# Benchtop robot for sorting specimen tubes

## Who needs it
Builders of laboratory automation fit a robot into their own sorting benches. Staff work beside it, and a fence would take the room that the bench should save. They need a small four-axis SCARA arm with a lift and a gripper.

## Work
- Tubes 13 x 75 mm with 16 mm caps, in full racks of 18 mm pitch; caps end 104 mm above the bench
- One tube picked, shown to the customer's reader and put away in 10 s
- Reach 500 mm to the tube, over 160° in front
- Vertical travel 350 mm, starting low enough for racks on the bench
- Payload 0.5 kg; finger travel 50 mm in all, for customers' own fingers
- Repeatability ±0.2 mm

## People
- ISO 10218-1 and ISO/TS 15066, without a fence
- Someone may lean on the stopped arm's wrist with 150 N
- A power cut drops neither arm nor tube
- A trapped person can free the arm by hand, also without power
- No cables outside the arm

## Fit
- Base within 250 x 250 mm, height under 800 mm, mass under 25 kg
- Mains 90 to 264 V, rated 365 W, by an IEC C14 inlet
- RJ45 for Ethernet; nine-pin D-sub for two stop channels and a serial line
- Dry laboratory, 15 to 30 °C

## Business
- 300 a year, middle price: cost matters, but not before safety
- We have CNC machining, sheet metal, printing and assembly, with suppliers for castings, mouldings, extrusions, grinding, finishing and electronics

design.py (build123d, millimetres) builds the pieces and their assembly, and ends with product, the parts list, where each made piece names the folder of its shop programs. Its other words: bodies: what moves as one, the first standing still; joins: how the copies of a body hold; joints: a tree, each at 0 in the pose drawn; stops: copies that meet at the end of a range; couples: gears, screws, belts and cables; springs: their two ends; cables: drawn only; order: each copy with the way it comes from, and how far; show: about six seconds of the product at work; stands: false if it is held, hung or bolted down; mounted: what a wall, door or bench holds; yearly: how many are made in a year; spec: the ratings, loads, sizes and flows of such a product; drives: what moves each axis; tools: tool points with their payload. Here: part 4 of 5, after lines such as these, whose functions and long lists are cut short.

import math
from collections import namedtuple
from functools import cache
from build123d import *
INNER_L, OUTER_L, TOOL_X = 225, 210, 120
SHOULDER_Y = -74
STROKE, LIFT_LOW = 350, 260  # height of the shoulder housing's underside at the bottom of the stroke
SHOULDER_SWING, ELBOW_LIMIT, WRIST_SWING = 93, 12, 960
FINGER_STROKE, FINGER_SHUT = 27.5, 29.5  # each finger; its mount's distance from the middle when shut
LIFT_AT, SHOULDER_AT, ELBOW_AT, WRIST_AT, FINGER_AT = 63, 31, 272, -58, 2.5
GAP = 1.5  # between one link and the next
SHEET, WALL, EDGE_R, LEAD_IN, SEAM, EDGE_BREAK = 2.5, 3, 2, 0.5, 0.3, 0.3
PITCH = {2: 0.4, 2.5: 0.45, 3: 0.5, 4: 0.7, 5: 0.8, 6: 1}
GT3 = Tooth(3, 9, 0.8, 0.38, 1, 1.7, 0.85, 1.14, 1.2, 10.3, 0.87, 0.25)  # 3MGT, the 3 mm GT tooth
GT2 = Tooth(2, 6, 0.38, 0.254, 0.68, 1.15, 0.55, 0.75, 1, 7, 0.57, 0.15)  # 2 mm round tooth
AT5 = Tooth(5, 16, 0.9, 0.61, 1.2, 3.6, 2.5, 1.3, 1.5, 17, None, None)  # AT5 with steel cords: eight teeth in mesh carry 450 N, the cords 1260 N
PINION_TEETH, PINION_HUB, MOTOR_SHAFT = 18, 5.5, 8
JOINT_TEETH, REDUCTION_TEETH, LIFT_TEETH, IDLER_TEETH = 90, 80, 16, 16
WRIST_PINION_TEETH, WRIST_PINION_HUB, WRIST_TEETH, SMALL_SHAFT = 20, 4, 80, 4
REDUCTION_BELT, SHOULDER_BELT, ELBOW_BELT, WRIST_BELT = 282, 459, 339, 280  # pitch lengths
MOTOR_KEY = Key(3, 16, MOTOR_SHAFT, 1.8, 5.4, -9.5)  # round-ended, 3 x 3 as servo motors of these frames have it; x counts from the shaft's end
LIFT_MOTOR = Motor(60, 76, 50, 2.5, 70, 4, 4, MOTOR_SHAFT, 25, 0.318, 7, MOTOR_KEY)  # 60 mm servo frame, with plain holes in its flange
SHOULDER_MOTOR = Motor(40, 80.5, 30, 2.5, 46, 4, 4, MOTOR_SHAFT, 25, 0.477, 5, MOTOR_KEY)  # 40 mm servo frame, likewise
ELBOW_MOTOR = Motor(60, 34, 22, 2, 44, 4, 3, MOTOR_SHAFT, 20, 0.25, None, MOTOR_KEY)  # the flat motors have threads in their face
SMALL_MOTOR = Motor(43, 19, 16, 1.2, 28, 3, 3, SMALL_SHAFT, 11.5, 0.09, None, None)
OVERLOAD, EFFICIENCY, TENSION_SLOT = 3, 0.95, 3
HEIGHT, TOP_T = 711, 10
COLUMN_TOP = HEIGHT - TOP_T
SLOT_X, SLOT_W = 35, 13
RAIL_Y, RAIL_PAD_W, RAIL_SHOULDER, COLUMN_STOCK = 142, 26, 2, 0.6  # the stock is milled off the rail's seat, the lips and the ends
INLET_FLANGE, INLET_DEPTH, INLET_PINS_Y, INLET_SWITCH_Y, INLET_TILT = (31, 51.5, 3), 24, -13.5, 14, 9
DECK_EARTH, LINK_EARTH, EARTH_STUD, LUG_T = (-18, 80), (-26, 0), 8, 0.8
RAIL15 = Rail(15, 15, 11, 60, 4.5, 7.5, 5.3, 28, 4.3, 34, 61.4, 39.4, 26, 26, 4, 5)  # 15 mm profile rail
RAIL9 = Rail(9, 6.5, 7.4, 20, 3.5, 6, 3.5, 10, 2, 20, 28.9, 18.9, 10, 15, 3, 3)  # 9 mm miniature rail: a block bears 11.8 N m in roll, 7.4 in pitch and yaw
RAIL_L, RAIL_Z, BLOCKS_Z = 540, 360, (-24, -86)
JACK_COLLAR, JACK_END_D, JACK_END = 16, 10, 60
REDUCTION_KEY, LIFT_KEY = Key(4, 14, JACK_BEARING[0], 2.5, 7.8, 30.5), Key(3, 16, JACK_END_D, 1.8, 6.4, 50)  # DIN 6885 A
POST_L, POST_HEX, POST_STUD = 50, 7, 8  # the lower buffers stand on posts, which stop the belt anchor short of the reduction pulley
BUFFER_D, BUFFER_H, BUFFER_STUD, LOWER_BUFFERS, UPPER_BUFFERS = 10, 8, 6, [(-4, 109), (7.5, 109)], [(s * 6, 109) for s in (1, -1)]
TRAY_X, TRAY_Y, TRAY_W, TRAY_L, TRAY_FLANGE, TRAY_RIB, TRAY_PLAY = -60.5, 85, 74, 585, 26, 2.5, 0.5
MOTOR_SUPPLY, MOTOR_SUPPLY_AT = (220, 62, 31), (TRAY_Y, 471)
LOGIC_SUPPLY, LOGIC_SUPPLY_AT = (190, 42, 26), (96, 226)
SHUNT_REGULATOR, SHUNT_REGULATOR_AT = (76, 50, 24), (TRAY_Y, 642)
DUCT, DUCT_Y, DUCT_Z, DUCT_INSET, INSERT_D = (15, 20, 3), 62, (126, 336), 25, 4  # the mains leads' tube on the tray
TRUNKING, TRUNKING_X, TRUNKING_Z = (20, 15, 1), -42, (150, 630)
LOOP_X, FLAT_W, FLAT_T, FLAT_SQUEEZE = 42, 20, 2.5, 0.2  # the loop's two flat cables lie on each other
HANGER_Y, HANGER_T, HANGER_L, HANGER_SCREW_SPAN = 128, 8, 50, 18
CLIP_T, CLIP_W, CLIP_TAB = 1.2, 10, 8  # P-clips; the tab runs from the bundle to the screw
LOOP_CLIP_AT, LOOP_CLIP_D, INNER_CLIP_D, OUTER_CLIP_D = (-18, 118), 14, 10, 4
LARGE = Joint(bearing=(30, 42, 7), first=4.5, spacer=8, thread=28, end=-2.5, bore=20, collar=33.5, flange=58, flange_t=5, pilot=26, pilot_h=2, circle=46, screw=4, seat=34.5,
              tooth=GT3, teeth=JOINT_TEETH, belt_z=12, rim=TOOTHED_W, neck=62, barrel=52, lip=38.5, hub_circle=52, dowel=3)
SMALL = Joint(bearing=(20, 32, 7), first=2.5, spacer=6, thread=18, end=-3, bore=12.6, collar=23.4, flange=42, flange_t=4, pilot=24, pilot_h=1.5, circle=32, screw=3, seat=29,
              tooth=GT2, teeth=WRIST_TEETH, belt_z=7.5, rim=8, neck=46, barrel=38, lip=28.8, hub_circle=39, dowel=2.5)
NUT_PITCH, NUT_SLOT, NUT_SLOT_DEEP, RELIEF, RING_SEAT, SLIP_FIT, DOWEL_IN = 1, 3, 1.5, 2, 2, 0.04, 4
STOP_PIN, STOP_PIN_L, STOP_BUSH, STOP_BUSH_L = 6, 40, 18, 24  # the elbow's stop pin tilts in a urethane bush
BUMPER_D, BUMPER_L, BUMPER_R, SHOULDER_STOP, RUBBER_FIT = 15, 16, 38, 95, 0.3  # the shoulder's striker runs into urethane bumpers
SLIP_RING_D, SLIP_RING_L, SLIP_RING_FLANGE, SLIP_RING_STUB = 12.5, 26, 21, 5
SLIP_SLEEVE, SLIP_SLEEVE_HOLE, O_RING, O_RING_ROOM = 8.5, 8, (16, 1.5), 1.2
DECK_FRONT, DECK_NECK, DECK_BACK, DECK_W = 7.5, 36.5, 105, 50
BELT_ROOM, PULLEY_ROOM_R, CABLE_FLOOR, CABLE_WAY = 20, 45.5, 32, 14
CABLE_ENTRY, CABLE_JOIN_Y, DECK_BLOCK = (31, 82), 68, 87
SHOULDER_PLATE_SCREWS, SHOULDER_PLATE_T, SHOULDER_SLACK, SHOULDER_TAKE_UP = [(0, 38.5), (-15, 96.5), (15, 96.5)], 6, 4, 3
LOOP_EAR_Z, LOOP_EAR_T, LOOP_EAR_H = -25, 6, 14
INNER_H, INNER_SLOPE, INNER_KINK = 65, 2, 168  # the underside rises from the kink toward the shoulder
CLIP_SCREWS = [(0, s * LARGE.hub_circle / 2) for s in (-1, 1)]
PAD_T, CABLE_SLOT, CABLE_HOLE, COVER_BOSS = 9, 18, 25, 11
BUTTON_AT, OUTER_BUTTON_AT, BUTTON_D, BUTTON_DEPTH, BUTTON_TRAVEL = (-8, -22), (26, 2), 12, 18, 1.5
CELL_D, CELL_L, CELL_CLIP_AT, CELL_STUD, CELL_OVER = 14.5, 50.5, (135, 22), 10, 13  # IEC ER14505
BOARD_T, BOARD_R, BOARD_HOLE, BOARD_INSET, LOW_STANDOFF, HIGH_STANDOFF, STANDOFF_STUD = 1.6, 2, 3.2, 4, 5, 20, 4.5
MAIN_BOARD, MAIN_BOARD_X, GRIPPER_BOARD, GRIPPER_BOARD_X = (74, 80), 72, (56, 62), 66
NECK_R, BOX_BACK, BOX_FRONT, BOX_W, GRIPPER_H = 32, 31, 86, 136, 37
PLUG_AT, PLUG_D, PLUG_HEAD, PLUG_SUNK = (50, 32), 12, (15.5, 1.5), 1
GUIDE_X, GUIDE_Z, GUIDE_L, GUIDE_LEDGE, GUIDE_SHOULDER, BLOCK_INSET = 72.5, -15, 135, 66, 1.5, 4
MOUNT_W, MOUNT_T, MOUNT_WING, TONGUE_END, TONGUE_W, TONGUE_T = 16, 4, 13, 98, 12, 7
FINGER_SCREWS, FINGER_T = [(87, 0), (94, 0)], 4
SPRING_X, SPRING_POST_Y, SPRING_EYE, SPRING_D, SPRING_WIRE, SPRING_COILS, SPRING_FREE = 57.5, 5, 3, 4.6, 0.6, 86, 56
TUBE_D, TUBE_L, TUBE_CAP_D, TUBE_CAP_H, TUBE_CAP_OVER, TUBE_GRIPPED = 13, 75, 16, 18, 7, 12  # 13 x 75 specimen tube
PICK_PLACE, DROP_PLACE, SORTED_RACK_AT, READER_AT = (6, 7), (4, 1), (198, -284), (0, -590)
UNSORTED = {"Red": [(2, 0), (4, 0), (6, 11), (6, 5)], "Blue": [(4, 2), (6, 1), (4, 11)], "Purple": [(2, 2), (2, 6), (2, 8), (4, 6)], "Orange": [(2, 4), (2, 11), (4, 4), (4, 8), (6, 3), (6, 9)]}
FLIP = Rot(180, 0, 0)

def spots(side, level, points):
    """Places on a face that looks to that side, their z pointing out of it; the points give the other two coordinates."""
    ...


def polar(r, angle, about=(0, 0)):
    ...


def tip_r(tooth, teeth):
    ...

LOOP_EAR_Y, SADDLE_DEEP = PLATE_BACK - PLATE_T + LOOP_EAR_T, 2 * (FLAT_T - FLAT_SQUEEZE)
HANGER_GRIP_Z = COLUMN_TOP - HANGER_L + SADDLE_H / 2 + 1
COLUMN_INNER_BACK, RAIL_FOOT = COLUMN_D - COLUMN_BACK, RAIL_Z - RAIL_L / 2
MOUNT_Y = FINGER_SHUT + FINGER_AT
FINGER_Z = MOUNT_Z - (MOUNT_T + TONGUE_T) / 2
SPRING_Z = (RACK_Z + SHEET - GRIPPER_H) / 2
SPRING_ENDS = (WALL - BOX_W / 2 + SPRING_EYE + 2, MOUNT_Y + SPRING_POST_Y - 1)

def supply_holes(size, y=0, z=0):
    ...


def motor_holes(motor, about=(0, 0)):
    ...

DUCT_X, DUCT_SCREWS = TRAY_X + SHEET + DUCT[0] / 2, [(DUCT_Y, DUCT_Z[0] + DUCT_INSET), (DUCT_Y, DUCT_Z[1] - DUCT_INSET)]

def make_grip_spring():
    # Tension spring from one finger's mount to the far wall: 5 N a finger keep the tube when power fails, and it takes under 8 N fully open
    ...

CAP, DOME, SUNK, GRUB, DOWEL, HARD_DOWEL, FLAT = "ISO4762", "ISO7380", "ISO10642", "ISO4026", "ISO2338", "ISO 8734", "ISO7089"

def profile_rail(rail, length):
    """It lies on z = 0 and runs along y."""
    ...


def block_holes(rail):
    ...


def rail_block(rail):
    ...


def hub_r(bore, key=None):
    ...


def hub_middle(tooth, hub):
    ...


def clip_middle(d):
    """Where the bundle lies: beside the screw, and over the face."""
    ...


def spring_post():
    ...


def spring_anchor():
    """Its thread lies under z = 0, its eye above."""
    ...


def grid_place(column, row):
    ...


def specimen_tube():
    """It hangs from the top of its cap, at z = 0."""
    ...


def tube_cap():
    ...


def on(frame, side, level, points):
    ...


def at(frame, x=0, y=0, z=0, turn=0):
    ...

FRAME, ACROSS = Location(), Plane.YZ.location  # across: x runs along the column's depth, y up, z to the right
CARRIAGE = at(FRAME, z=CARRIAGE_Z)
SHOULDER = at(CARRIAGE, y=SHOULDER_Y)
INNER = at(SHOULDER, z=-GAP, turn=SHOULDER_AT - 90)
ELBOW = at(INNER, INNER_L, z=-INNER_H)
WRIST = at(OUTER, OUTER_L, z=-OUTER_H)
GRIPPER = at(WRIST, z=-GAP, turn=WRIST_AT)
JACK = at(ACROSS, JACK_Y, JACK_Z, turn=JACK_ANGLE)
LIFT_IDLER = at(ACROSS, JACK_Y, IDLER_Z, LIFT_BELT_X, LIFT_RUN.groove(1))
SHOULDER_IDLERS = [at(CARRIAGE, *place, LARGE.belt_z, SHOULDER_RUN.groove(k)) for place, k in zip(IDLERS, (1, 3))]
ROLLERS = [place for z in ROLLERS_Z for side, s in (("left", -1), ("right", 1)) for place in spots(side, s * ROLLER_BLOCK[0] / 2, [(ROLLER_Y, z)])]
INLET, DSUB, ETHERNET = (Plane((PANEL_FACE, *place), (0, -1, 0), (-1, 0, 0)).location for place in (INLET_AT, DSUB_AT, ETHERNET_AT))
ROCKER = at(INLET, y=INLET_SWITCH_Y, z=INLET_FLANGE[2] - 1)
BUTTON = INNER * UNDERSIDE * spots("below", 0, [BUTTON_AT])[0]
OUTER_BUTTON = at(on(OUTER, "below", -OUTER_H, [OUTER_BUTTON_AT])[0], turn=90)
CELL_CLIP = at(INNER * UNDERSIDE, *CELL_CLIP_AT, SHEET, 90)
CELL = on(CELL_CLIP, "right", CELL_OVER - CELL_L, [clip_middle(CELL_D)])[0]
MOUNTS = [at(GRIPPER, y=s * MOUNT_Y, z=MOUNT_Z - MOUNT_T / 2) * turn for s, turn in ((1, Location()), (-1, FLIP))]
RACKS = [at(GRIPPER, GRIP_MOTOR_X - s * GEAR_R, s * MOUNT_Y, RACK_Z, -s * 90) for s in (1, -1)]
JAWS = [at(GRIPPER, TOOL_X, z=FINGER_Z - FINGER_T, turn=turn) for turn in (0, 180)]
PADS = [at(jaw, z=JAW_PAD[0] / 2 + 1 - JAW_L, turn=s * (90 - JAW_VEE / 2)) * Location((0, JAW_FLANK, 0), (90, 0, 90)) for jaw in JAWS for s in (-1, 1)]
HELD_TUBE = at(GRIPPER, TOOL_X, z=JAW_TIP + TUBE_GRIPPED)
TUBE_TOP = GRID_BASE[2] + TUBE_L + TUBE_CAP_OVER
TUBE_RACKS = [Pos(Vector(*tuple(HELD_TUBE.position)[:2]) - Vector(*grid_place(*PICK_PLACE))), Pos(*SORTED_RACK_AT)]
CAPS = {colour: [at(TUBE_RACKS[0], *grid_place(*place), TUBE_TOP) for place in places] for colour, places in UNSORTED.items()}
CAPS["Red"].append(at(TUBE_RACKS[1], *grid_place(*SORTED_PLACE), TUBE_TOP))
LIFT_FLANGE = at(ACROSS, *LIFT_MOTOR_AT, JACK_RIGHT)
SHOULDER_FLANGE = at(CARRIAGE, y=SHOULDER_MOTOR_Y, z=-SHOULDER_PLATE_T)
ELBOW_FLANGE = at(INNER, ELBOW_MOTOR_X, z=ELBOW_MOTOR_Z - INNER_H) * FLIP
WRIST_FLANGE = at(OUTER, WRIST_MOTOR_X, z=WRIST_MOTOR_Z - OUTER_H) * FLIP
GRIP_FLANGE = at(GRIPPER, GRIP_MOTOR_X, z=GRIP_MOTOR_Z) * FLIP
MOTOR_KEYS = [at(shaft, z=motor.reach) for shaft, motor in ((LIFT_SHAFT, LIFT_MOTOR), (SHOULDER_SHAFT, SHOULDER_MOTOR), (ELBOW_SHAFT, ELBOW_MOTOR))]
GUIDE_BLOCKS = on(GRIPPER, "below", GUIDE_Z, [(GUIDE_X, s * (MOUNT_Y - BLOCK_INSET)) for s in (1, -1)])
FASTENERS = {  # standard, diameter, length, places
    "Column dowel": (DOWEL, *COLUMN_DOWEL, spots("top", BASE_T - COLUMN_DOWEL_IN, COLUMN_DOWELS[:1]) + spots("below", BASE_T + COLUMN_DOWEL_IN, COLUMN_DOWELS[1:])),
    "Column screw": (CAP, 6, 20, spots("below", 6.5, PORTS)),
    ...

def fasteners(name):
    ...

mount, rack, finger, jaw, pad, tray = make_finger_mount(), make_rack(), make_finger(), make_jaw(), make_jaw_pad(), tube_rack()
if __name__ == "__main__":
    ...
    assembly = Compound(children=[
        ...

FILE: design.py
        on(GRIPPER, "below", GUIDE_Z, [(GUIDE_X, 0)])[0] * profile_rail(RAIL9, GUIDE_L),  # Finger rail-1
        *[place * rail_block(RAIL9) for place in GUIDE_BLOCKS],  # Finger block
        *[place * mount for place in MOUNTS],  # Finger mount
        *[place * rack for place in RACKS],  # Rack
        on(MOUNTS[0], "below", -MOUNT_T / 2, [(SPRING_X, SPRING_POST_Y)])[0] * spring_post(),  # Spring post-1
        on(GRIPPER, "back", WALL - BOX_W / 2, [(SPRING_X, SPRING_Z)])[0] * spring_anchor(),  # Spring anchor-1
        on(GRIPPER, "back", SPRING_ENDS[0], [(SPRING_X, SPRING_Z)])[0] * make_grip_spring(),  # Grip spring-1
        at(GRIPPER, y=MOUNT_Y, z=FINGER_Z - FINGER_T / 2) * finger,  # Finger-1
        at(GRIPPER, y=-MOUNT_Y, z=FINGER_Z - FINGER_T / 2) * FLIP * finger,  # Finger-2
        *[place * jaw for place in JAWS],  # Jaw
        *[place * pad for place in PADS],  # Jaw pad
        *fasteners("Column dowel"),  # Column dowel
        *fasteners("Column screw"),  # Column screw
        *fasteners("Foot screw"),  # Foot screw
        *fasteners("Earth screw"),  # Earth screw
        *fasteners("Bearing keeper washer"),  # Bearing keeper washer
        *fasteners("Bearing keeper screw"),  # Bearing keeper screw
        *fasteners("Lift plate washer"),  # Lift plate washer
        *fasteners("Lift plate screw"),  # Lift plate screw
        *fasteners("Lift pivot pin"),  # Lift pivot pin
        *fasteners("Lift tension screw"),  # Lift tension screw
        *fasteners("Lift motor screw"),  # Lift motor screw
        *fasteners("Key set screw"),  # Key set screw
        *fasteners("Pulley set screw"),  # Pulley set screw
        *fasteners("Guard screw"),  # Guard screw
        *fasteners("Rail screw"),  # Rail screw
        *fasteners("Top screw"),  # Top screw
        *fasteners("Roller block screw"),  # Roller block screw
        *fasteners("Hanger screw"),  # Hanger screw
        *fasteners("Saddle screw"),  # Saddle screw
        *fasteners("Tray screw"),  # Tray screw
        *fasteners("Lid screw"),  # Lid screw
        *fasteners("Supply screw"),  # Supply screw
        *fasteners("Duct screw"),  # Duct screw
        *fasteners("Jack screw"),  # Jack screw
        *fasteners("Jack lock screw"),  # Jack lock screw
        *fasteners("Idler pin"),  # Idler pin
        *fasteners("Clip washer"),  # Clip washer
        *fasteners("Clip screw"),  # Clip screw
        *fasteners("Front cover screw"),  # Front cover screw
        *fasteners("Panel screw"),  # Panel screw
        *fasteners("Inlet screw"),  # Inlet screw
        *fasteners("Socket screw"),  # Socket screw
        *fasteners("Block screw"),  # Block screw
        *fasteners("Deck screw"),  # Deck screw
        *fasteners("Deck dowel"),  # Deck dowel
        *fasteners("Anchor screw"),  # Anchor screw
        *fasteners("Clamp screw"),  # Clamp screw
        *fasteners("Tape bar screw"),  # Tape bar screw
        *fasteners("Tape screw"),  # Tape screw
        *fasteners("Idler screw"),  # Idler screw
        *fasteners("Shoulder motor screw"),  # Shoulder motor screw
        *fasteners("Shoulder plate washer"),  # Shoulder plate washer
        *fasteners("Shoulder plate screw"),  # Shoulder plate screw
        *fasteners("Shoulder tension screw"),  # Shoulder tension screw
        *fasteners("Belt cover screw"),  # Belt cover screw
        *fasteners("Strap screw"),  # Strap screw
        *fasteners("Lamp board screw"),  # Lamp board screw
        *fasteners("Cap screw"),  # Cap screw
        *fasteners("Stop pin"),  # Stop pin
        *fasteners("Striker pin"),  # Striker pin
        *fasteners("Spindle screw"),  # Spindle screw
        *fasteners("Link dowel"),  # Link dowel
        *fasteners("Link screw"),  # Link screw
        *fasteners("Elbow motor screw"),  # Elbow motor screw
        *fasteners("Elbow plate washer"),  # Elbow plate washer
        *fasteners("Elbow plate screw"),  # Elbow plate screw
        *fasteners("Board screw"),  # Board screw
        *fasteners("Inner cover screw"),  # Inner cover screw
        *fasteners("Wrist spindle screw"),  # Wrist spindle screw
        *fasteners("Small motor screw"),  # Small motor screw
        *fasteners("Wrist plate washer"),  # Wrist plate washer
        *fasteners("Wrist plate screw"),  # Wrist plate screw
        *fasteners("Outer cover screw"),  # Outer cover screw
        *fasteners("Gripper dowel"),  # Gripper dowel
        *fasteners("Gripper screw"),  # Gripper screw
        *fasteners("Grip plate dowel"),  # Grip plate dowel
        *fasteners("Grip plate screw"),  # Grip plate screw
        *fasteners("Pinion set screw"),  # Pinion set screw
        *fasteners("Guide rail screw"),  # Guide rail screw
        *fasteners("Mount screw"),  # Mount screw
        *fasteners("Rack screw"),  # Rack screw
        *fasteners("Finger screw"),  # Finger screw
        *fasteners("Jaw screw"),  # Jaw screw
        *fasteners("Gripper cover screw"),  # Gripper cover screw
        *[place * tray for place in TUBE_RACKS],  # Tube rack
        *[place * specimen_tube() for places in CAPS.values() for place in places],  # Tube
        *[place * tube_cap() for place in CAPS["Red"]],  # Red cap
        *[place * tube_cap() for place in CAPS["Blue"]],  # Blue cap
        *[place * tube_cap() for place in CAPS["Purple"]],  # Purple cap
        *[place * tube_cap() for place in CAPS["Orange"]],  # Orange cap
        HELD_TUBE * specimen_tube(),  # Held tube-1
        HELD_TUBE * tube_cap(),  # White cap-1
    ])


# ================================================================ product
ALLOY, STRONG_ALLOY, SHEET_ALLOY, EXTRUSION, STEEL = "aluminium 6061-T6", "aluminium 7075-T6", "aluminium 5052-H32", "aluminium 6063-T6", "steel C45"
WHITE, BARE, ANODISED, BLACKENED = "#f2f0f0 paint", "aluminium", "anodised aluminium", "blackened steel"
UP, DOWN, LEFT, RIGHT, FRONT, BACK = [0, 0, 1], [0, 0, -1], [-1, 0, 0], [1, 0, 0], [0, -1, 0], [0, 1, 0]


def point(frame, x=0, y=0, z=0):
    return [round(v, 3) for v in (frame * Pos(x, y, z)).position]


def way(frame, x=0, y=0, z=0):
    return [round(v, 5) for v in (frame * Pos(x, y, z)).position - frame.position]


def copies(name, *numbers):
    """Those copies of a piece; all of them if it is a fastener and none is named."""
    return [f"{name}-{k}" for k in numbers or range(1, len(FASTENERS[name][3]) + 1)]


def single(*names):
    return [f"{name}-1" for name in names]


def every(*names):
    return [copy for name in names for copy in copies(name)]


def share(name, k, each):
    """The copies that belong to the k-th of several like joints."""
    return copies(name, *range(k * each + 1, (k + 1) * each + 1))


def made(material, finish, *names, **more):
    return {name: {"folder": name.lower().replace(" ", "_"), "material": material, "finish": finish, **more} for name in names}


def bought(name, material, finish, grams, **more):
    return {"bought": name, "material": material, "finish": finish, "grams": grams, **more}


def threads(d, places, depth, male=False, pitch=None):
    return [{"male": male, "d": d, "pitch": pitch or PITCH[d], "from": point(place), "to": point(place, z=-depth)} for place in places]


def motor_pieces(name, motor, title, grams):
    holes = {} if motor.flange else {"threads": threads(motor.thread, spots("top", 0, motor_holes(motor)), 2 * motor.thread + 1)}
    return {f"{name} motor": bought(title, "aluminium", "black paint", round(0.8 * grams), **holes), f"{name} rotor": bought(title, "steel", "ground steel", round(0.2 * grams))}


def bearing_pieces(name, title, grams):
    return {f"{name} bearing {side}": bought(title, "bearing steel", "ground steel", weight) for side, weight in zip(("inner", "outer"), grams)}


def guide_pieces(name, rail, title, rail_grams, block_grams):
    return {f"{name} rail": bought(title, "hardened steel", "ground steel", rail_grams),
            f"{name} block": bought(title, "hardened steel", "ground steel", block_grams, threads=threads(rail.thread, spots("top", rail.top, block_holes(rail)), rail.deep))}


def pulley_piece(title, tooth, teeth, bore, hub, grams, key=None):
    r, z = (hub_r(bore, key), hub_middle(tooth, hub)) if hub else (tip_r(tooth, teeth) - tooth.groove, 0)
    return bought(title, "aluminium", BARE, grams, threads=threads(3, spots("right", r, [(0, z)]), r - (key.keyway if key else bore / 2)))


def idler_pieces(name, title, grams):
    return {name: bought(title, "aluminium", BARE, grams), f"{name} race": bought(title, "bearing steel", "ground steel", 3)}


def belt_piece(title, grams):
    return bought(title, "rubber", "black rubber", grams, flexible=True)


def supply_piece(title, size, grams):
    return bought(title, "aluminium", BARE, grams, threads=threads(3, spots("below", 0, supply_holes(size)), 5))


def standoff_piece(length, grams):
    both = threads(3, [FRAME], STANDOFF_STUD, True) + threads(3, [at(FRAME, z=length)], LOW_STANDOFF - 1)
    return bought(f"male-female hexagon standoff M3 x {length} + {STANDOFF_STUD}, brass", "brass", "brass", grams, threads=both)


def fastener_piece(standard, d, length, places):
    if standard == HARD_DOWEL:
        return bought(f"hardened dowel pin {d} m6 x {length}, steel, {standard}", "hardened steel, 60 HRC", "ground steel", round(d * d * length / 162, 1))
    return {"bought": f"{standard} " + {FLAT: f"M{d}", DOWEL: f"{d}x{length}"}.get(standard, f"M{d}x{length}")}


def spindle_thread(j):
    length = j.first + LEAD_IN - RELIEF - j.end
    return threads(j.thread, [at(FRAME, z=j.end + length)], length, True, NUT_PITCH)


def nut_thread(j):
    return threads(j.thread, [at(FRAME, z=j.first - j.end)], j.first - j.end, False, NUT_PITCH)


INLET_NAME, BUTTON_NAME = "IEC appliance inlet with switch and fuse, C14, 10 A, screwed", "stainless push button M12, momentary, 2 A, with nut"
SLIP_RING_NAME, SMALL_MOTOR_NAME = "capsule slip ring 12.5 mm, 12 ways, 2 A a way", "flat brushless servo motor 43 mm, 48 V 50 W, 0.09 N m at 0.8 A, with absolute encoder"

CAP_COLOURS = {"Red": "#d81820", "Blue": "#3858a0", "Purple": "#803070", "Orange": "#f06820", "White": "white"}
RACKED_CAPS = [copy for colour, places in CAPS.items() for copy in share(f"{colour} cap", 0, len(places))]
RACKED_TUBES = share("Tube", 0, len(RACKED_CAPS))
SECOND_RACK = [[names[len(UNSORTED["Red"])]] for names in (RACKED_TUBES, RACKED_CAPS)]
FIRST_RACK = [[name for name in names if [name] != other] for names, other in zip((RACKED_TUBES, RACKED_CAPS), SECOND_RACK)]

PIECES = {
    **made(ALLOY, WHITE, "Base plate", "Top plate", "Shoulder housing", "Inner link", "Outer link", "Gripper housing"),
    **made(EXTRUSION, WHITE, "Column", "Front cover"),
    **made(SHEET_ALLOY, WHITE, "Connector panel", "Belt cover", "Supply lid", "Shoulder cap", "Inner cover", "Outer cover", "Gripper cover"),
    **made(SHEET_ALLOY, BARE, "Supply tray", "Foot guard", "Lift motor plate", "Elbow motor plate", "Wrist motor plate", "Gripper motor plate", "Cable strap"),
    **made(ALLOY, BARE, "Jackshaft housing", "Idler fork", "Belt anchor", "Belt clamp", "Roller block", "Shoulder motor plate", "Loop hanger", "Loop saddle"),
    **made("PVC", "grey plastic", "Mains duct"),
    **made(STRONG_ALLOY, BARE, "Carriage plate"),
    **made(ALLOY, ANODISED, "Reduction pulley", "Joint pulley", "Wrist pulley"),
    **made(ALLOY, "black anodised aluminium", "Finger mount", "Finger", "Jaw"),
    **made(STEEL, BLACKENED, "Jackshaft", "Joint outer spacer", "Joint inner spacer", "Wrist outer spacer", "Wrist inner spacer"),
    **made(STEEL, BLACKENED, "Joint spindle", threads=spindle_thread(LARGE)), **made(STEEL, BLACKENED, "Joint nut", threads=nut_thread(LARGE)),
    **made(STEEL, BLACKENED, "Wrist spindle", threads=spindle_thread(SMALL)), **made(STEEL, BLACKENED, "Wrist nut", threads=nut_thread(SMALL)),
    **made("steel DC01", BLACKENED, "Tape bar"),
    **made("acetal (POM)", "white plastic", "Tape roller"),
    **made("acrylic", "#8fb8ff plastic", "Light band"),
    **made("stainless steel 303", "stainless steel", "Gripper pinion"),
    **made("brass C360", "brass", "Rack"),
    **made("rubber NBR", "black rubber", "Jaw pad"),
    **made("spring steel", "steel", "Grip spring"),
    **made("FR4", "green plastic", "Drive board", "Controller board", "Gripper board", "Lamp board"),
    **motor_pieces("Lift", LIFT_MOTOR, "brushless servo motor, short 60 mm frame, 48 V 80 W, 2400 rpm, 0.32 N m at 2.2 A, keyed shaft, with absolute encoder and 24 V brake of 1.3 N m", 900),
    **motor_pieces("Shoulder", SHOULDER_MOTOR, "brushless servo motor, 40 mm frame, 48 V 75 W, 1500 rpm, 0.48 N m at 2.2 A, keyed shaft, with absolute encoder", 550),
    **motor_pieces("Elbow", ELBOW_MOTOR, "flat brushless servo motor 60 mm, 48 V 80 W, 3000 rpm, 0.25 N m at 2 A, keyed shaft, with absolute encoder", 370),
    **motor_pieces("Wrist", SMALL_MOTOR, SMALL_MOTOR_NAME, 120),
    **motor_pieces("Gripper", SMALL_MOTOR, SMALL_MOTOR_NAME, 120),
    **bearing_pieces("Jackshaft", "BEARING 6001", (7, 15)),
    **bearing_pieces("Joint", "angular contact ball bearing 71806-2RZ, 30 x 42 x 7, matched for light preload back to back", (11, 14)),
    **bearing_pieces("Wrist", "angular contact ball bearing 71804-2RZ, 20 x 32 x 7, matched for light preload back to back", (7, 11)),
    **guide_pieces("Lift", RAIL15, f"profile rail 15 x {RAIL_L} with two ball blocks", 780, 180),
    **guide_pieces("Finger", RAIL9, f"miniature profile rail 9 x {GUIDE_L} with two ball blocks", 51, 16),
    "Motor pulley": pulley_piece(f"timing pulley GT3, 3 mm pitch, {PINION_TEETH} teeth, 9 wide, bore 8 with keyway", GT3, PINION_TEETH, MOTOR_SHAFT, PINION_HUB, 8, MOTOR_KEY),
    "Wrist motor pulley": pulley_piece(f"timing pulley GT2, {WRIST_PINION_TEETH} teeth, 6 wide, bore 4", GT2, WRIST_PINION_TEETH, SMALL_SHAFT, WRIST_PINION_HUB, 4),
    "Lift pulley": pulley_piece(f"timing pulley AT5, {LIFT_TEETH} teeth, 16 wide, bore 10 with keyway", AT5, LIFT_TEETH, JACK_END_D, 0, 20, LIFT_KEY),
    **idler_pieces("Lift idler", f"toothed idler AT5, {LIFT_TEETH} teeth, 16 wide, with ball bearings, bore 6", 22),
    **idler_pieces("Shoulder idler", f"toothed idler GT3, 3 mm pitch, {IDLER_TEETH} teeth, with ball bearings, bore 4", 6),
    "Reduction belt": belt_piece(f"timing belt GT3 {REDUCTION_BELT}-3MGT-9, 3 mm pitch", 6),
    "Lift belt": belt_piece("timing belt AT5, 16 wide, steel cords, from the roll", 66),
    "Shoulder belt": belt_piece(f"timing belt GT3 {SHOULDER_BELT}-3MGT-9, 3 mm pitch", 10),
    "Elbow belt": belt_piece(f"timing belt GT3 {ELBOW_BELT}-3MGT-9, 3 mm pitch", 8),
    "Wrist belt": belt_piece(f"timing belt GT2 {WRIST_BELT}-2M-6", 2),
    "Slot tape": bought("polyester cover tape 16 x 0.3, from the roll", "PET", "black plastic", 9, flexible=True),
    **{f"{name} key": bought(f"parallel key DIN6885 A {key.w} x {key.w} x {key.length}", STEEL, "steel", grams) for name, key, grams in (("Reduction", REDUCTION_KEY, 1.6), ("Lift", LIFT_KEY, 1.1), ("Motor", MOTOR_KEY, 1.1))},
    "Roller axle": bought("shoulder screw 6 x 12, M5, ISO 7379, 12.9", "alloy steel 12.9", BLACKENED, 6.4, threads=threads(5, [at(FRAME, z=-2.4)], 7.1, True)),
    "Buffer": bought(f"rubber buffer {BUFFER_D} x {BUFFER_H} with M4 stud", "rubber", "black rubber", 2, threads=threads(4, [FRAME], BUFFER_STUD, True)),
    "Buffer post": bought(f"male-female hexagon standoff M4 x {POST_L} + {POST_STUD}, steel", "zinc steel", "zinc steel", 16, threads=threads(4, [FRAME], POST_STUD, True) + threads(4, [at(FRAME, z=POST_L)], 10)),
    "Shoulder bumper": bought(f"urethane rod {BUMPER_D} x {BUMPER_L}, 90 Shore A", "TPU", "#d89020 plastic", 3.4),
    "Stop bush": bought(f"urethane spring tube {STOP_PIN} x {STOP_BUSH} x {STOP_BUSH_L}, 90 Shore A", "TPU", "#d89020 plastic", 6.5),
    "Trunking": bought("self-adhesive cable trunking {} x {}, cut to length".format(*TRUNKING), "PVC", "white plastic", 45),
    "Gripper plug": bought(f"snap-in hole plug {PLUG_D} mm", "PA6", "white plastic", 0.6),
    "Encoder cell": bought("lithium cell ER14505, 3.6 V 2.4 Ah, with leads and plug", "steel", "purple plastic", 19),
    "Cell stud": {"bought": f"STUD M4x{CELL_STUD}"},
    "Cell nut": {"bought": "ISO4032 M4"},
    "Clinch nut": {"bought": "CLINCH M3"},
    "Duct insert": {"bought": f"INSERT M3x{DUCT[2]}"},
    "Shunt regulator": supply_piece("enclosed shunt regulator for servo drives, set to 48 V, 50 W, 400 W peak", SHUNT_REGULATOR, 110),
    "Motor supply": supply_piece("enclosed power supply 90-264 V AC to 48 V 7.3 A 350 W, slim", MOTOR_SUPPLY, 680),
    "Logic supply": supply_piece("enclosed power supply 90-264 V AC to 24 V 4.2 A 100 W, limited to 5 A, slim", LOGIC_SUPPLY, 330),
    "Mains inlet": bought(INLET_NAME, "pa6", "black plastic", 28),
    "Mains switch": bought(INLET_NAME, "pc", "black plastic", 1.5),
    "Stop socket": bought("D-sub socket DE-9, panel mount", "zinc steel", "nickel", 7),
    "Ethernet socket": bought("RJ45 panel coupler, snap-in", "ABS", "black plastic", 9),
    "Earth terminal": bought("insulated crimp ring terminal M4", "copper, tinned", "tin", 0.7),
    "Earth washer": bought("split lock washer for M4", "zinc steel", "zinc steel", 0.2),
    "Earth stud": {"bought": f"STUD M4x{EARTH_STUD}"},
    "Earth nut": {"bought": "ISO4032 M4"},
    **{f"{name} clip": bought(f"nylon P-clip {d} mm, M4", "PA6", "black plastic", grams) for name, d, grams in (("Loop", LOOP_CLIP_D, 1), ("Cell", LOOP_CLIP_D, 1), ("Inner", INNER_CLIP_D, 0.85), ("Outer", OUTER_CLIP_D, 0.5))},
    "Low standoff": standoff_piece(LOW_STANDOFF, 1.2),
    "High standoff": standoff_piece(HIGH_STANDOFF, 4.4),
    "Bridge chip": bought("motor bridge chip DRV8432, HSOP-36", "epoxy", "black plastic", 2),
    "Thermal pad": bought("soft thermal pad 2 mm, self-adhesive", "silicone", "grey rubber", 12),
    "Brake button": bought(BUTTON_NAME, "stainless steel 304", "stainless steel", 5, threads=threads(BUTTON_D, [FRAME], 12, True, 0.75)),
    "Brake button cap": bought(BUTTON_NAME, "stainless steel 304", "stainless steel", 0.8),
    "Brake button nut": bought(BUTTON_NAME, "brass", "nickel", 1.1, threads=threads(BUTTON_D, [at(FRAME, z=-SHEET)], 3, False, 0.75)),
    "Slip ring": bought(SLIP_RING_NAME, "PBT", "black plastic", 7),
    "Slip ring rotor": bought(SLIP_RING_NAME, "PBT", "black plastic", 2),
    "O-ring": {"bought": "ORING {}x{}".format(*O_RING)},
    "Drive sleeve": bought(f"silicone tube {SLIP_RING_STUB} x {SLIP_SLEEVE}, from the roll", "silicone", "white rubber", 0.2),
    "Spring post": bought("anchor post for tension springs, M2", "stainless steel 304", "stainless steel", 0.2, threads=threads(2, [FRAME], MOUNT_T, True)),
    "Spring anchor": bought("anchor screw with eye for tension springs, M2.5", "stainless steel 304", "stainless steel", 0.2, threads=threads(2.5, [FRAME], WALL, True)),
    "Tube rack": bought("test tube rack, 7 x 14 places", "PP", "white plastic", 260, prop=True),
    **{name: bought("specimen tube 13 x 75", "PET", "clear", 4, prop=True) for name in ("Tube", "Held tube")},
    **{f"{name} cap": bought("specimen tube cap 16 mm", "LDPE", f"{colour} plastic", 1.5, prop=True) for name, colour in CAP_COLOURS.items()},
    **{name: fastener_piece(*row) for name, row in FASTENERS.items()},
}
PIECES["Tape screw"]["finish"] = BLACKENED


def post_copies(k):
    """What the shoulder (0) or elbow (1) has on the side that stands."""
    return share("Joint spindle", k, 1) + share("Spindle screw", k, 4) + share("Joint bearing inner", k, 2) + share("Joint inner spacer", k, 1) + share("Joint nut", k, 1)


def hub_copies(k):
    """And on the side that turns."""
    return [copy for name, each in (("Joint pulley", 1), ("Joint bearing outer", 2), ("Joint outer spacer", 2), ("Striker pin", 1), ("Link dowel", 1), ("Link screw", 4)) for copy in share(name, k, each)]


def clip_copies(link, first):
    return copies(f"{link} clip", 1, 2) + copies("Clip washer", first, first + 1) + copies("Clip screw", first, first + 1)


def earth_copies(k):
    return [f"Earth {part}-{k}" for part in ("terminal", "washer", "screw")]


def slide_copies(k):
    counts = (("Finger block", 1), ("Finger mount", 1), ("Mount screw", 4), ("Rack", 1), ("Rack screw", 2), ("Spring post", 1 - k))
    return [copy for name, each in counts if each for copy in share(name, k, each)]


def finger_copies(k):
    return slide_copies(k) + [copy for name, each in (("Finger", 1), ("Finger screw", 2), ("Jaw", 1), ("Jaw screw", 2), ("Jaw pad", 2)) for copy in share(name, k, each)]


BODIES = {
    "frame": ["Base plate-1"],
    "carriage": [*single("Carriage plate", "Shoulder housing", "Belt anchor", "Belt cover", "Shoulder motor plate", "Shoulder motor", "Shoulder belt", "Cable strap", "Lamp board", "Light band", "Shoulder cap"),
                 *[copy for name in ("Lift block", "Tape bar", "Shoulder idler race", "Belt clamp", "Shoulder bumper") for copy in copies(name, 1, 2)], *share("Clinch nut", 1, 4), *post_copies(0),
                 "Loop saddle-2", *share("Saddle screw", 1, 2), *earth_copies(6),
                 *every("Block screw", "Deck screw", "Deck dowel", "Anchor screw", "Clamp screw", "Tape bar screw", "Tape screw", "Idler screw", "Shoulder motor screw", "Shoulder plate washer", "Shoulder plate screw",
                        "Shoulder tension screw", "Belt cover screw", "Strap screw", "Lamp board screw", "Cap screw")],
    "inner link": [*single("Inner link", "Inner cover", "Elbow motor plate", "Elbow motor", "Elbow belt", "Drive board", "Thermal pad", "Controller board", "Brake button", "Brake button nut"),
                   *single("Stop pin", "Stop bush", "Encoder cell", "Cell clip", "Cell stud", "Cell nut"), "Clip washer-6", *earth_copies(7),
                   *[copy for name in ("Low standoff", "High standoff", "Bridge chip", "Board screw") for copy in share(name, 0, 4)], *hub_copies(0), *post_copies(1), *clip_copies("Inner", 2),
                   *every("Elbow motor screw", "Elbow plate washer", "Elbow plate screw", "Inner cover screw")],
    "outer link": [*single("Outer link", "Outer cover", "Wrist motor plate", "Wrist motor", "Wrist belt", "Gripper board", "Wrist spindle", "Wrist inner spacer", "Wrist nut", "Slip ring", "O-ring"),
                   *share("Low standoff", 1, 4), *share("Board screw", 1, 4), "Brake button-2", "Brake button nut-2", *share("Small motor screw", 0, 3), *copies("Wrist bearing inner", 1, 2), *hub_copies(1), *clip_copies("Outer", 4), *earth_copies(8),
                   *every("Wrist spindle screw", "Wrist plate washer", "Wrist plate screw", "Outer cover screw")],
    "gripper": [*single("Gripper housing", "Gripper cover", "Gripper plug", "Gripper motor plate", "Gripper motor", "Finger rail", "Wrist pulley", "Slip ring rotor", "Drive sleeve", "Grip spring", "Spring anchor"),
                *copies("Wrist bearing outer", 1, 2), *copies("Wrist outer spacer", 1, 2), *share("Small motor screw", 1, 3),
                *every("Gripper dowel", "Gripper screw", "Grip plate dowel", "Grip plate screw", "Guide rail screw", "Gripper cover screw")],
    "first finger": finger_copies(0),
    "second finger": finger_copies(1),
    "jackshaft": [*single("Jackshaft", "Reduction key", "Lift key", "Reduction pulley", "Lift pulley"), *copies("Jackshaft bearing inner", 1, 2), "Pulley set screw-2"],
    **{f"{name.lower()} rotor": [f"{name} rotor-1", f"Motor pulley-{k}", f"Motor key-{k}", f"Key set screw-{k}"] for k, name in enumerate(("Lift", "Shoulder", "Elbow"), 1)},
    "wrist rotor": single("Wrist rotor", "Wrist motor pulley", "Pulley set screw"),
    "gripper rotor": single("Gripper rotor", "Gripper pinion", "Pinion set screw"),
    "lift idler": ["Lift idler-1"],
    "brake release": ["Brake button cap-1"],
    "second release": ["Brake button cap-2"],
    "mains switch": ["Mains switch-1"],
    "tube": single("Held tube", "White cap"),
    **{f"shoulder idler {k}": [f"Shoulder idler-{k}"] for k in (1, 2)},
    **{f"tape roller {k}": [f"Tape roller-{k}"] for k in (1, 2, 3, 4)},
}


def hinge(name, parent, place, axis, child=None, **more):
    return {"name": name, "type": "hinge", "on": parent, "moves": child or name, "at": point(place), "axis": axis, **more}


FINGER_RANGE, RETREAT = [-FINGER_AT, FINGER_STROKE - FINGER_AT], STROKE / 2

JOINT_LIST = [
    {"name": "lift", "type": "slide", "on": "frame", "moves": "carriage", "at": point(CARRIAGE, y=RAIL_Y - RAIL15.h / 2, z=sum(BLOCKS_Z) / 2), "axis": UP, "range": [-LIFT_AT, STROKE - LIFT_AT]},
    hinge("shoulder", "carriage", SHOULDER, UP, "inner link", range=[-SHOULDER_SWING - SHOULDER_AT, SHOULDER_SWING - SHOULDER_AT]),
    hinge("elbow", "inner link", ELBOW, UP, "outer link", range=[ELBOW_LIMIT - ELBOW_AT, 360 - ELBOW_LIMIT - ELBOW_AT]),
    hinge("wrist", "outer link", WRIST, UP, "gripper", range=[-WRIST_SWING - WRIST_AT, WRIST_SWING - WRIST_AT]),
    *[{"name": name, "type": "slide", "on": "gripper", "moves": body, "at": point(block, z=RAIL9.top), "axis": way(GRIPPER, y=s), "range": FINGER_RANGE, "after": {"tube": TUBE_CAP_H}}
      for name, body, block, s in zip(("grip", "second finger"), ("first finger", "second finger"), GUIDE_BLOCKS, (1, -1))],
    hinge("jackshaft", "frame", JACK, RIGHT),
    hinge("lift rotor", "frame", LIFT_FLANGE, RIGHT),
    hinge("lift idler", "frame", LIFT_IDLER, RIGHT),
    hinge("shoulder rotor", "carriage", SHOULDER_FLANGE, UP),
    hinge("elbow rotor", "inner link", ELBOW_FLANGE, UP),
    hinge("wrist rotor", "outer link", WRIST_FLANGE, UP),
    hinge("gripper rotor", "gripper", GRIP_FLANGE, UP),
    *[hinge(f"shoulder idler {k}", "carriage", place, UP) for k, place in enumerate(SHOULDER_IDLERS, 1)],
    *[hinge(f"tape roller {k}", "frame", place, RIGHT) for k, place in enumerate(ROLLERS, 1)],
    {"name": "brake release", "type": "slide", "on": "inner link", "moves": "brake release", "at": point(BUTTON), "axis": way(BUTTON, z=-1), "range": [0, BUTTON_TRAVEL], "holds_by": single("Brake button cap", "Brake button")},
    {"name": "second release", "type": "slide", "on": "outer link", "moves": "second release", "at": point(OUTER_BUTTON), "axis": way(OUTER_BUTTON, z=-1), "range": [0, BUTTON_TRAVEL], "holds_by": ["Brake button cap-2", "Brake button-2"]},
    hinge("mains switch", "frame", ROCKER, way(INLET, y=-1), range=[0, 2 * INLET_TILT], holds_by=single("Mains switch", "Mains inlet")),
    {"name": "tube", "type": "slide", "on": "gripper", "moves": "tube", "at": point(HELD_TUBE), "axis": DOWN, "range": [0, RETREAT], "after": {"lift": RETREAT}, "comes_out": True, "holds_by": ["Jaw pad-1", "White cap-1"]},
]


def belted(follows, drive, follower, driver, belt, **more):
    return {"follows": follows, "drive": drive, "between": [follower, driver], "belt": belt, **more}


def driven(joint, name, motor, gain, speed, stages=1, brake=False):
    """gain: the joint's torque or force for each N m of its motor."""
    rated = motor.rated * gain * EFFICIENCY ** stages
    return {"joint": joint, "by": [f"{name} motor-1", f"{name} rotor-1"], "rated": round(rated, 2), "peak": round(OVERLOAD * rated, 2), "speed": speed, "brake": brake}


def put(names, side=None, travel=None, **more):
    return {"put": [names] if isinstance(names, str) else names, **({"from": side, "travel": travel} if side else {}), **more}


def wound(*names):
    return put(single(*names), in_place="wound")


def drive_in(name, *numbers, travel=80, **more):
    """Screws or washers that go in along one direction."""
    return put(copies(name, *numbers), way(FASTENERS[name][3][numbers[0] - 1 if numbers else 0], z=1), travel, **more)


def with_washers(name, *numbers):
    return [drive_in(f"{name} washer", *numbers), drive_in(f"{name} screw", *numbers)]


def aside(name, steps, side=None, travel=None, **more):
    """Built on the bench, then put in as one."""
    return [{"group": name, "steps": steps}, put(f"@{name}", side, travel, **more)]


def copies_in(steps):
    return [copy for step in steps for copy in (copies_in(step["steps"]) if "steps" in step else step["put"]) if copy[0] != "@"]


def motor_steps(name, flange, pulley, lock, screws, key=()):
    out = way(flange, z=1)
    return [put(single(f"{name} motor", f"{name} rotor")), *key, put(pulley, out, 30), lock, put(f"{name} motor plate-1", out, 40), screws]


def keyed_motor_steps(name, flange, k):
    key = put(f"Motor key-{k}", way(MOTOR_KEYS[k - 1], x=1), 20)
    return motor_steps(name, flange, f"Motor pulley-{k}", drive_in("Key set screw", k), drive_in(f"{name} motor screw"), [key])


def joint_steps(kind, k, screws, extras=()):
    """Spindle, pulley, bearings, spacers and nut, from below."""
    upper, lower = ([f"{kind} bearing {side}-{2 * k + n}" for side in ("inner", "outer")] for n in (2, 1))
    return [put(f"{kind} spindle-{k + 1}", DOWN, 80), screws, *aside(f"{kind} hub {k + 1}".lower(), [put(f"{kind} pulley-{k + 1}"), *extras], DOWN, 80), put(upper, DOWN, 60),
            put([f"{kind} inner spacer-{k + 1}", f"{kind} outer spacer-{2 * k + 1}"], DOWN, 60), put(lower, DOWN, 60), put(f"{kind} nut-{k + 1}", DOWN, 40), put(f"{kind} outer spacer-{2 * k + 2}", DOWN, 40)]


def large_joint_steps(k):
    pins = [drive_in("Striker pin", k + 1), put(f"Link dowel-{k + 1}", DOWN, 20)]
    return joint_steps("Joint", k, drive_in("Spindle screw", *range(4 * k + 1, 4 * k + 5)), pins)


def earth_steps(side, *numbers):
    return [put(copies(f"Earth {part}", *numbers), side, 150) for part in ("terminal", "washer")]


def tape_bar_steps(k):
    return [put(f"Tape bar-{k + 1}"), put(share("Clinch nut", k + 2, 2), BACK, 20)]


def roller_steps(k):
    return [put(f"Roller block-{k + 1}"), *[put(f"{name}-{2 * k + n}", side, 30) for n, side in ((1, LEFT), (2, RIGHT)) for name in ("Tape roller", "Roller axle")]]


def mount_steps(k, *post, **more):
    steps = [put(f"Finger mount-{k + 1}"), put(f"Rack-{k + 1}", DOWN, 20), drive_in("Rack screw", 2 * k + 1, 2 * k + 2), *post]
    return [*aside(f"mount {k + 1}", steps, DOWN, 30, **more), drive_in("Mount screw", *range(4 * k + 1, 4 * k + 5))]


def finger_steps(k):
    pads = [put(f"Jaw pad-{n + 1}", way(JAWS[k], y=-1), 20) for n in (2 * k, 2 * k + 1)]
    steps = [put(f"Jaw-{k + 1}"), *pads, put(f"Finger-{k + 1}", UP, 20), drive_in("Jaw screw", 2 * k + 1, 2 * k + 2)]
    return [*aside(f"finger {k + 1}", steps, DOWN, 30), drive_in("Finger screw", 2 * k + 1, 2 * k + 2)]


# The carriage is finished on the bench, its belt tensioned there, and goes down into the column with the rail in its blocks.
CARRIAGE_STEPS = [
    put("Shoulder housing-1"), put(copies("Shoulder bumper", 1, 2), DOWN, 50), *large_joint_steps(0), put(copies("Shoulder idler", 1, 2) + copies("Shoulder idler race", 1, 2), DOWN, 40), drive_in("Idler screw"),
    drive_in("Deck dowel"), put("Carriage plate-1", BACK, 20), drive_in("Deck screw"), put(["Lift rail-1", *copies("Lift block", 1, 2)], BACK, 20), drive_in("Block screw", travel=250),
    wound("Shoulder belt"), *aside("shoulder motor", keyed_motor_steps("Shoulder", SHOULDER_FLANGE, 2), path=[[0, -SHOULDER_SLACK, 0], [0, 0, -140]]), *with_washers("Shoulder plate"),
    put("Belt cover-1", DOWN, 30), drive_in("Belt cover screw"), drive_in("Shoulder tension screw", travel=160),
    *aside("lower tape bar", tape_bar_steps(0), path=[[0, -20, 0], [0, 0, -140]]), drive_in("Tape bar screw", 1, 2), *aside("upper tape bar", tape_bar_steps(1), UP, 50), drive_in("Tape bar screw", 3, 4),
    put("Belt anchor-1", RIGHT, 50), drive_in("Anchor screw"), put("Loop saddle-2", BACK, 40), drive_in("Saddle screw", 3, 4), put("Cable strap-1", UP, 50), drive_in("Strap screw"),
    *earth_steps(UP, 6), drive_in("Earth screw", 6), put("Lamp board-1", UP, 50), drive_in("Lamp board screw")]
RAISED = {copy: [0, 0, STROKE / 2] for copy in copies_in(CARRIAGE_STEPS) if copy != "Lift rail-1"}

# Belts are laid on slack, and the tapes threaded: the screws of the links' motor plates and of the idler fork go in loosely where they are listed, and are tightened once their belt is on
ORDER = [
    put("Base plate-1"), drive_in("Column dowel", 1),
    *aside("jackshaft", [
        put("Jackshaft housing-1"), put(single("Jackshaft bearing inner", "Jackshaft bearing outer"), RIGHT, 40), put("Jackshaft-1", RIGHT, 40),
        put(["Jackshaft bearing inner-2", "Jackshaft bearing outer-2"], RIGHT, 60), *with_washers("Bearing keeper"), put("Reduction key-1", way(JACK, x=1), 40),
        put("Reduction pulley-1", RIGHT, 50), put("Lift key-1", way(JACK, x=1), 40), put("Lift pulley-1", RIGHT, 30), drive_in("Pulley set screw", 2), put(copies("Buffer post", 1, 2), UP, 60), put(copies("Buffer", 1, 2), UP, 50),
        *aside("lift motor", keyed_motor_steps("Lift", LIFT_FLANGE, 1), BACK, 100),
        drive_in("Lift pivot pin"), wound("Reduction belt"), drive_in("Lift tension screw"), *with_washers("Lift plate")], UP, 30),
    *aside("lower rollers", [*roller_steps(0), put("Foot guard-1", UP, 30), drive_in("Guard screw", travel=160)], UP, 150), drive_in("Foot screw"), *earth_steps(UP, 1, 2, 3), drive_in("Earth screw", 1, 2, 3),
    *aside("column", [
        put("Column-1"), drive_in("Column dowel", 2), put("Trunking-1", path=[[0, -2, 0], [0, 0, HEIGHT]]), *aside("carriage", CARRIAGE_STEPS, UP, HEIGHT),
        drive_in("Rail screw", 1, 2, 6, 7, 8, 9, travel=160), drive_in("Rail screw", 3, 4, 5, travel=160, aside=RAISED), *earth_steps(FRONT, 4, 5), drive_in("Earth screw", 4, 5, travel=150)], UP, 200),
    drive_in("Column screw"),
    *aside("top", [
        put("Top plate-1"), put(copies("Buffer", 3, 4), DOWN, 20), put("Loop clip-1", DOWN, 20), *with_washers("Clip", 1),
        put("Loop hanger-1", DOWN, 20), drive_in("Hanger screw"), put("Loop saddle-1", FRONT, 20), drive_in("Saddle screw", 1, 2),
        *aside("upper rollers", roller_steps(1), DOWN, 30), drive_in("Roller block screw"),
        *aside("lift idler", [put("Idler fork-1"), put(single("Lift idler", "Lift idler race"), DOWN, 40), drive_in("Idler pin")], DOWN, 50), drive_in("Jack screw")], UP, 80),
    drive_in("Top screw"),
    *aside("supplies", [
        put("Supply tray-1"), put(copies("Clinch nut", 1, 2), DOWN, 10), put(single("Motor supply", "Logic supply", "Shunt regulator"), RIGHT, 40), drive_in("Supply screw"),
        *aside("duct", [put("Mains duct-1"), put(copies("Duct insert", 1, 2), LEFT, 10)], RIGHT, 40), drive_in("Duct screw"), put("Supply lid-1", UP, 10), drive_in("Tray screw")], UP, TRAY_L + 10),
    drive_in("Lid screw"), wound("Lift belt"), put(copies("Belt clamp", 1, 2), path=[[0, -30, 0], [0, 0, -15], [-20, 0, 0], [0, -200, 0]]), drive_in("Clamp screw", travel=220),
    drive_in("Jack lock screw"), put(copies("Slot tape", 1, 2), in_place="wound"), drive_in("Tape screw", travel=150),
    put("Front cover-1", UP, HEIGHT), drive_in("Front cover screw"), put("Light band-1", UP, 30), put("Shoulder cap-1", UP, 30), drive_in("Cap screw"),
    *aside("panel", [
        put("Connector panel-1"), put(copies("Clinch nut", 3, 4), RIGHT, 10), put("Earth stud-1", LEFT, 20), *earth_steps(RIGHT, 9), put("Earth nut-1", RIGHT, 20),
        put(single("Mains inlet", "Mains switch"), LEFT, 50), drive_in("Inlet screw"), put(single("Stop socket", "Ethernet socket"), LEFT, 50), drive_in("Socket screw")], LEFT, 60),
    drive_in("Panel screw"),
    *aside("inner link", [
        put("Inner link-1"), *aside("elbow stop", [put("Stop bush-1"), put("Stop pin-1", DOWN, 30)], DOWN, 80), *large_joint_steps(1),
        put(copies("Inner clip", 1, 2), DOWN, 80), *with_washers("Clip", 2, 3), *earth_steps(DOWN, 7), drive_in("Earth screw", 7),
        *aside("elbow motor", keyed_motor_steps("Elbow", ELBOW_FLANGE, 3), DOWN, 80),
        *with_washers("Elbow plate"), wound("Elbow belt"), put(share("Low standoff", 0, 4), DOWN, 80), put("Thermal pad-1", DOWN, 80),
        *aside("drive board", [put("Drive board-1"), put(share("Bridge chip", 0, 4), UP, 10)], DOWN, 80),
        put(share("High standoff", 0, 4), DOWN, 80), put("Controller board-1", DOWN, 60), drive_in("Board screw", 1, 2, 3, 4)], DOWN, 30),
    drive_in("Link screw", 1, 2, 3, 4),
    *aside("inner cover", [
        put("Inner cover-1"), put("Cell stud-1", way(BUTTON, z=1), 20), put(single("Brake button", "Brake button cap"), way(BUTTON, z=1), 30), put("Brake button nut-1", way(BUTTON, z=-1), 30),
        *aside("cell", [put("Cell clip-1"), put("Encoder cell-1", way(CELL, z=-1), 30)], way(CELL_CLIP, z=1), 20), drive_in("Clip washer", 6), put("Cell nut-1", way(CELL_CLIP, z=1), 20)], DOWN, 40),
    drive_in("Inner cover screw", 1, 2, 3), drive_in("Inner cover screw", 4, 5),
    *aside("outer link", [
        put("Outer link-1"), put(copies("Outer clip", 1, 2), DOWN, 60), *with_washers("Clip", 4, 5), *earth_steps(DOWN, 8), drive_in("Earth screw", 8),
        put(single("Slip ring", "Slip ring rotor"), DOWN, 60), put("O-ring-1", DOWN, 60),
        *joint_steps("Wrist", 0, drive_in("Wrist spindle screw"), [put("Gripper dowel-1", DOWN, 20)]), put("Drive sleeve-1", DOWN, 20),
        *aside("wrist motor", motor_steps("Wrist", WRIST_FLANGE, "Wrist motor pulley-1", drive_in("Pulley set screw", 1), drive_in("Small motor screw", 1, 2, 3)), DOWN, 60),
        *with_washers("Wrist plate"), wound("Wrist belt"), put(share("Low standoff", 1, 4), DOWN, 60), put("Gripper board-1", DOWN, 60), drive_in("Board screw", 5, 6, 7, 8)], DOWN, 30),
    drive_in("Link screw", 5, 6, 7, 8), *aside("outer cover", [
        put("Outer cover-1"), put(["Brake button-2", "Brake button cap-2"], way(OUTER_BUTTON, z=1), 30), put("Brake button nut-2", way(OUTER_BUTTON, z=-1), 30)], DOWN, 40), drive_in("Outer cover screw"),
    *aside("gripper", [
        put("Gripper housing-1"), put("Gripper plug-1", UP, 20), put("Spring anchor-1", way(GRIPPER, y=1), 10), put(copies("Grip plate dowel"), DOWN, 30),
        *aside("gripper motor", motor_steps("Gripper", GRIP_FLANGE, "Gripper pinion-1", drive_in("Pinion set screw"), drive_in("Small motor screw", 4, 5, 6)), DOWN, 50), drive_in("Grip plate screw"),
        *aside("slides", [put(["Finger rail-1", *copies("Finger block", 1, 2)]), *mount_steps(0, put("Spring post-1", DOWN, 20)),
                          *mount_steps(1, aside={copy: way(GRIPPER, y=MOUNT_W) for copy in slide_copies(0)})], DOWN, 40),
        drive_in("Guide rail screw"), put("Grip spring-1", DOWN, 20), *finger_steps(0), *finger_steps(1)], DOWN, 30),
    drive_in("Gripper screw"), put("Gripper cover-1", DOWN, 20), drive_in("Gripper cover screw"),
    *aside("specimen", [put("Held tube-1"), put("White cap-1", UP, 20)], DOWN, 20),
    *aside("full rack", [put("Tube rack-1"), put(FIRST_RACK[0], UP, 100), put(FIRST_RACK[1], UP, 30)], DOWN, 100),
    *aside("sorted rack", [put("Tube rack-2"), put(SECOND_RACK[0], UP, 100), put(SECOND_RACK[1], UP, 30)], FRONT, 200),
]


def reach(x, y, heading):
    """The joints' values that bring the tube over that place."""
    wx, wy = polar(-TOOL_X, heading, (x, y - SHOULDER_Y))
    elbow = 360 - math.degrees(math.acos((wx * wx + wy * wy - INNER_L ** 2 - OUTER_L ** 2) / (2 * INNER_L * OUTER_L)))
    bx, by = polar(OUTER_L, elbow, (INNER_L, 0))
    shoulder = math.degrees(math.atan2(wy, wx) - math.atan2(by, bx)) + 90
    wrist = heading + 90 - shoulder - elbow + 360
    return {name: round(value, 2) for name, value in (("shoulder", shoulder - SHOULDER_AT), ("elbow", elbow - ELBOW_AT), ("wrist", wrist - WRIST_AT))}


SEATED = TUBE_TOP - HELD_TUBE.position.Z
SHOW = [
    {"move": {"lift": 100}, "seconds": 0.9},
    {"move": reach(*READER_AT, -90), "seconds": 1.3},
    {"move": reach(*point(TUBE_RACKS[1], *grid_place(*DROP_PLACE))[:2], 0), "seconds": 1.3},
    {"move": {"lift": SEATED}, "seconds": 1},
    {"move": {"grip": 1.5}, "seconds": 0.3},
    {"move": {"lift": SEATED + RETREAT, "tube": RETREAT}, "seconds": 1.1},
    {"move": {"grip": FINGER_STROKE / 2}, "seconds": 0.4},
]


# ================================================================ wiring
def cable(d, colour, *legs):
    """A cable along corners (body, frame, x, y, z), bent at three diameters or at the radius that follows z; each bend is given by its two ends."""
    stations = [(body, Vector(point(frame, *corner[:3])), max([3 * d, *corner[3:]])) for body, frame, *corners in legs for corner in corners]
    ways = [(b[1] - a[1]).normalized() for a, b in zip(stations, stations[1:])]
    through = [[*stations[0][:2], ways[0]]]
    for (body, corner, radius), come, go in zip(stations[1:], ways, ways[1:]):
        back = radius * math.tan(math.radians(come.get_angle(go)) / 2)
        through += [[body, corner - come * back, come], [body, corner + go * back, go]]
    through.append([*stations[-1][:2], ways[-1]])
    apart = through[:1] + [b for a, b in zip(through, through[1:]) if (b[1] - a[1]).length > 0.5]
    return {"d": d, "finish": f"{colour} rubber", "through": [[body, [round(v, 2) for v in place], [round(v, 3) for v in heading]] for body, place, heading in apart]}


# where the plugs sit on the boards, in the links' coordinates
DRIVE_PLUG_Z, CONTROLLER_PLUG_Z, GRIPPER_PLUG_Z = -19.5, -39.5, -18
BOARD_BACK, BOARD_FRONT = MAIN_BOARD_X - MAIN_BOARD[0] / 2, MAIN_BOARD_X + MAIN_BOARD[0] / 2
DRIVE_FRONT_PLUGS_X = BOARD_FRONT - 12
LOOP_Y, LOOP_TOP = LOOP_CLIP_AT[1] + clip_middle(LOOP_CLIP_D)[0], COLUMN_TOP - clip_middle(LOOP_CLIP_D)[1]
LOOP_Z, LOOP_FRONT, LOOP_LANE = 190 + LIFT_AT / 2, 104, 7  # the loop's middle moves half as far as the carriage
BREAKOUT_Z, STACK_APART = (HANGER_GRIP_Z + 17, LOOP_EAR_Z + 15), 2.5  # where the flat cables end in round tails
# Each circuit: diameter, colour, place in the trunking, place in the top clip, layer (outside 0) and lane in the loop, side, row and height in the deck's groove
Circuit = namedtuple("Circuit", "d colour riser clip layer lane side row high")
CIRCUITS = {
    "stop": Circuit(3, "yellow", (-36, 146), (2.3, 3.7), 0, 1, 1, 0, 1.5),
    "ethernet": Circuit(4, "blue", (-41, 146), (2.3, 0), 0, 0, 1, 1, 5),
    "lift": Circuit(5, "black", (-47.5, 145.5), (-2.6, 2.6), 1, 1, 1, 2, 9.5),
    "shoulder": Circuit(4.5, "black", None, None, None, None, -1, 1, 5.25),
    "24 V": Circuit(3, "red", (-46, 138.5), (2.3, -3.7), 0, -1, -1, 0, 1.5),
    "48 V": Circuit(4.5, "orange", None, (-2.6, -2.4), 1, 0, -1, 2, 9.75),
    "earth": Circuit(2, "green", (-36, 139), None, 1, -1, -1, None, 1),
}
BUNDLE = [(0, -3.3), (2.5, 0.9), (-2.2, 0.9)]  # where the three lie in an inner link's clip


def through_clip(side, d, across=0, down=0):
    """A cable's way through a P-clip under a link's roof."""
    y, z = side * (CLIP_SCREWS[1][1] + clip_middle(d)[0] + across), -PAD_T - clip_middle(d)[1] - down
    return (-CLIP_W - 6, y, z), (CLIP_W + 1, y, z)


def down_the_shoulder(c, plug, z):
    """From beside the carriage plate through the deck, one arm and the spindle, then half a turn of slack to a clip, and on to a plug in the inner link."""
    x, y, lane, low = CABLE_ENTRY[0] + c.side * STACK_APART, CABLE_ENTRY[1] - 1.5 * c.side, c.side * STACK_APART, CABLE_FLOOR + c.high
    raised, bore, swing, slack = low + 4.4, SHOULDER_Y + 3.2 - 4.3 * c.row, 1 if plug > 0 else -1, -24 - 5 * c.row
    return [("carriage", CARRIAGE, (x, DECK_BACK - 2 + c.high, 14), (x, DECK_BACK - 2 + c.high, low), (x, y, low), (lane, CABLE_JOIN_Y - c.side, low), (lane, 50, low),
             (c.side * SLOT_X, 20, low), (c.side * SLOT_X, -12, low), (c.side * 20, -27, raised - 2 * c.row), (lane, -44, raised), (lane, bore, raised)),
            ("inner link", CARRIAGE, (lane, bore, slack - GAP)),
            ("inner link", INNER, (-35, 0, slack), *through_clip(swing, INNER_CLIP_D, *BUNDLE[c.row]), (21, plug, z), (BOARD_BACK, plug, z))]


def breakouts(c):
    """The ends of a circuit's flat length: under the top plate, and on the carriage."""
    x = LOOP_X + c.lane * LOOP_LANE
    return (x, HANGER_Y - 2.2 - 4.9 * c.layer, BREAKOUT_Z[0]), (x, LOOP_EAR_Y + 0.5 + 4.8 * c.layer, BREAKOUT_Z[1])


def round_the_loop(c):
    (x, top, z0), (_, end, z1), off, gripped = *breakouts(c), c.layer * FLAT_T, (c.layer + 0.5) * (FLAT_T - FLAT_SQUEEZE)
    back, front = COLUMN_INNER_BACK - FLAT_T / 2 - off, LOOP_FRONT + off
    r = (back - front) / 2
    fixed = [(x, top, z0), (x, top, z0 - 2), (x, HANGER_Y - gripped, HANGER_GRIP_Z + 7), (x, HANGER_Y - gripped, HANGER_GRIP_Z - 15, 25), (x, back, HANGER_GRIP_Z - 65, 25), (x, back, LOOP_Z - r, r), (x, front, LOOP_Z - r, r)]
    moving = [(x, LOOP_EAR_Y + gripped, LOOP_EAR_Z - 10, 25), (x, LOOP_EAR_Y + gripped, LOOP_EAR_Z + 7), (x, end, z1 - 1.5), (x, end, z1)]
    return cable(FLAT_T, "grey", ("frame", FRAME, *fixed, (x, front, LOOP_Z + 12, 25)), ("carriage", CARRIAGE, *moving))


def harness(name, start, plug, z):
    """Up the trunking and across under the top plate; round the loop; on into the inner link."""
    c = CIRCUITS[name]
    (top, end), (y, high) = breakouts(c), (LOOP_Y + c.clip[0], LOOP_TOP + c.clip[1])
    riser = [(*c.riser, TRUNKING_Z[0] - 10), (*c.riser, TRUNKING_Z[1] + 15)] if c.riser else []
    across = [((riser or start)[-1][0], y, high), (LOOP_CLIP_AT[0] + 10, y, high), (14, top[1], high), (*top[:2], high), top]
    return [cable(c.d, c.colour, ("frame", FRAME, *start, *riser, *across)), round_the_loop(c),
            cable(c.d, c.colour, ("carriage", CARRIAGE, *raised(end, c.d)), *down_the_shoulder(c, plug, z))]


def down_the_elbow(side, plug):
    y, z = side * (ELBOW_MOTOR.size / 2 + 3.2), DRIVE_PLUG_Z
    return ("inner link", INNER, (DRIVE_FRONT_PLUGS_X, plug, z), (BOARD_FRONT - 2, plug, z), (130, y, z), (160, y, z), (186, side * 3, -14), (INNER_L + 3, side * 3, -14)), ("outer link", INNER, (INNER_L + 3, side * 3, -INNER_H - 22))


def terminal(size, place, end, y):
    """A place on a supply's terminals, at its upper (1) or lower (-1) end."""
    return TRAY_X + SHEET + size[2] / 2 + 4, place[0] + y, place[1] + end * (size[0] / 2 - 2)


def mains_leads(k, colour, tab):
    """From the inlet up the duct to the motor supply, and from its terminal to the logic supply's, which faces it."""
    start, y = point(INLET, *tab, -INLET_DEPTH - 8), DUCT_Y + 3 * k
    motor, logic = terminal(MOTOR_SUPPLY, MOTOR_SUPPLY_AT, -1, 5 * k - 10), terminal(LOGIC_SUPPLY, LOGIC_SUPPLY_AT, 1, 5 * k)
    return [cable(2, colour, ("frame", FRAME, start, (-30, *start[1:]), (-30, y, DUCT_Z[0] - 22), (DUCT_X, y, DUCT_Z[0] - 10), (DUCT_X, y, DUCT_Z[1] + 6), *raised(motor, -10)[::-1])),
            cable(2, colour, ("frame", FRAME, *raised(motor, -14), *raised(logic, 10)[::-1]))]


def inlet_link(colour, pin, tab):
    ends = [point(INLET, *place, -INLET_DEPTH - depth) for place, depth in ((pin, 8), (pin, 15), (tab, 15), (tab, 8))]
    return cable(2, colour, ("frame", FRAME, *ends))


def raised(place, by):
    return place, (*place[:2], place[2] + by)
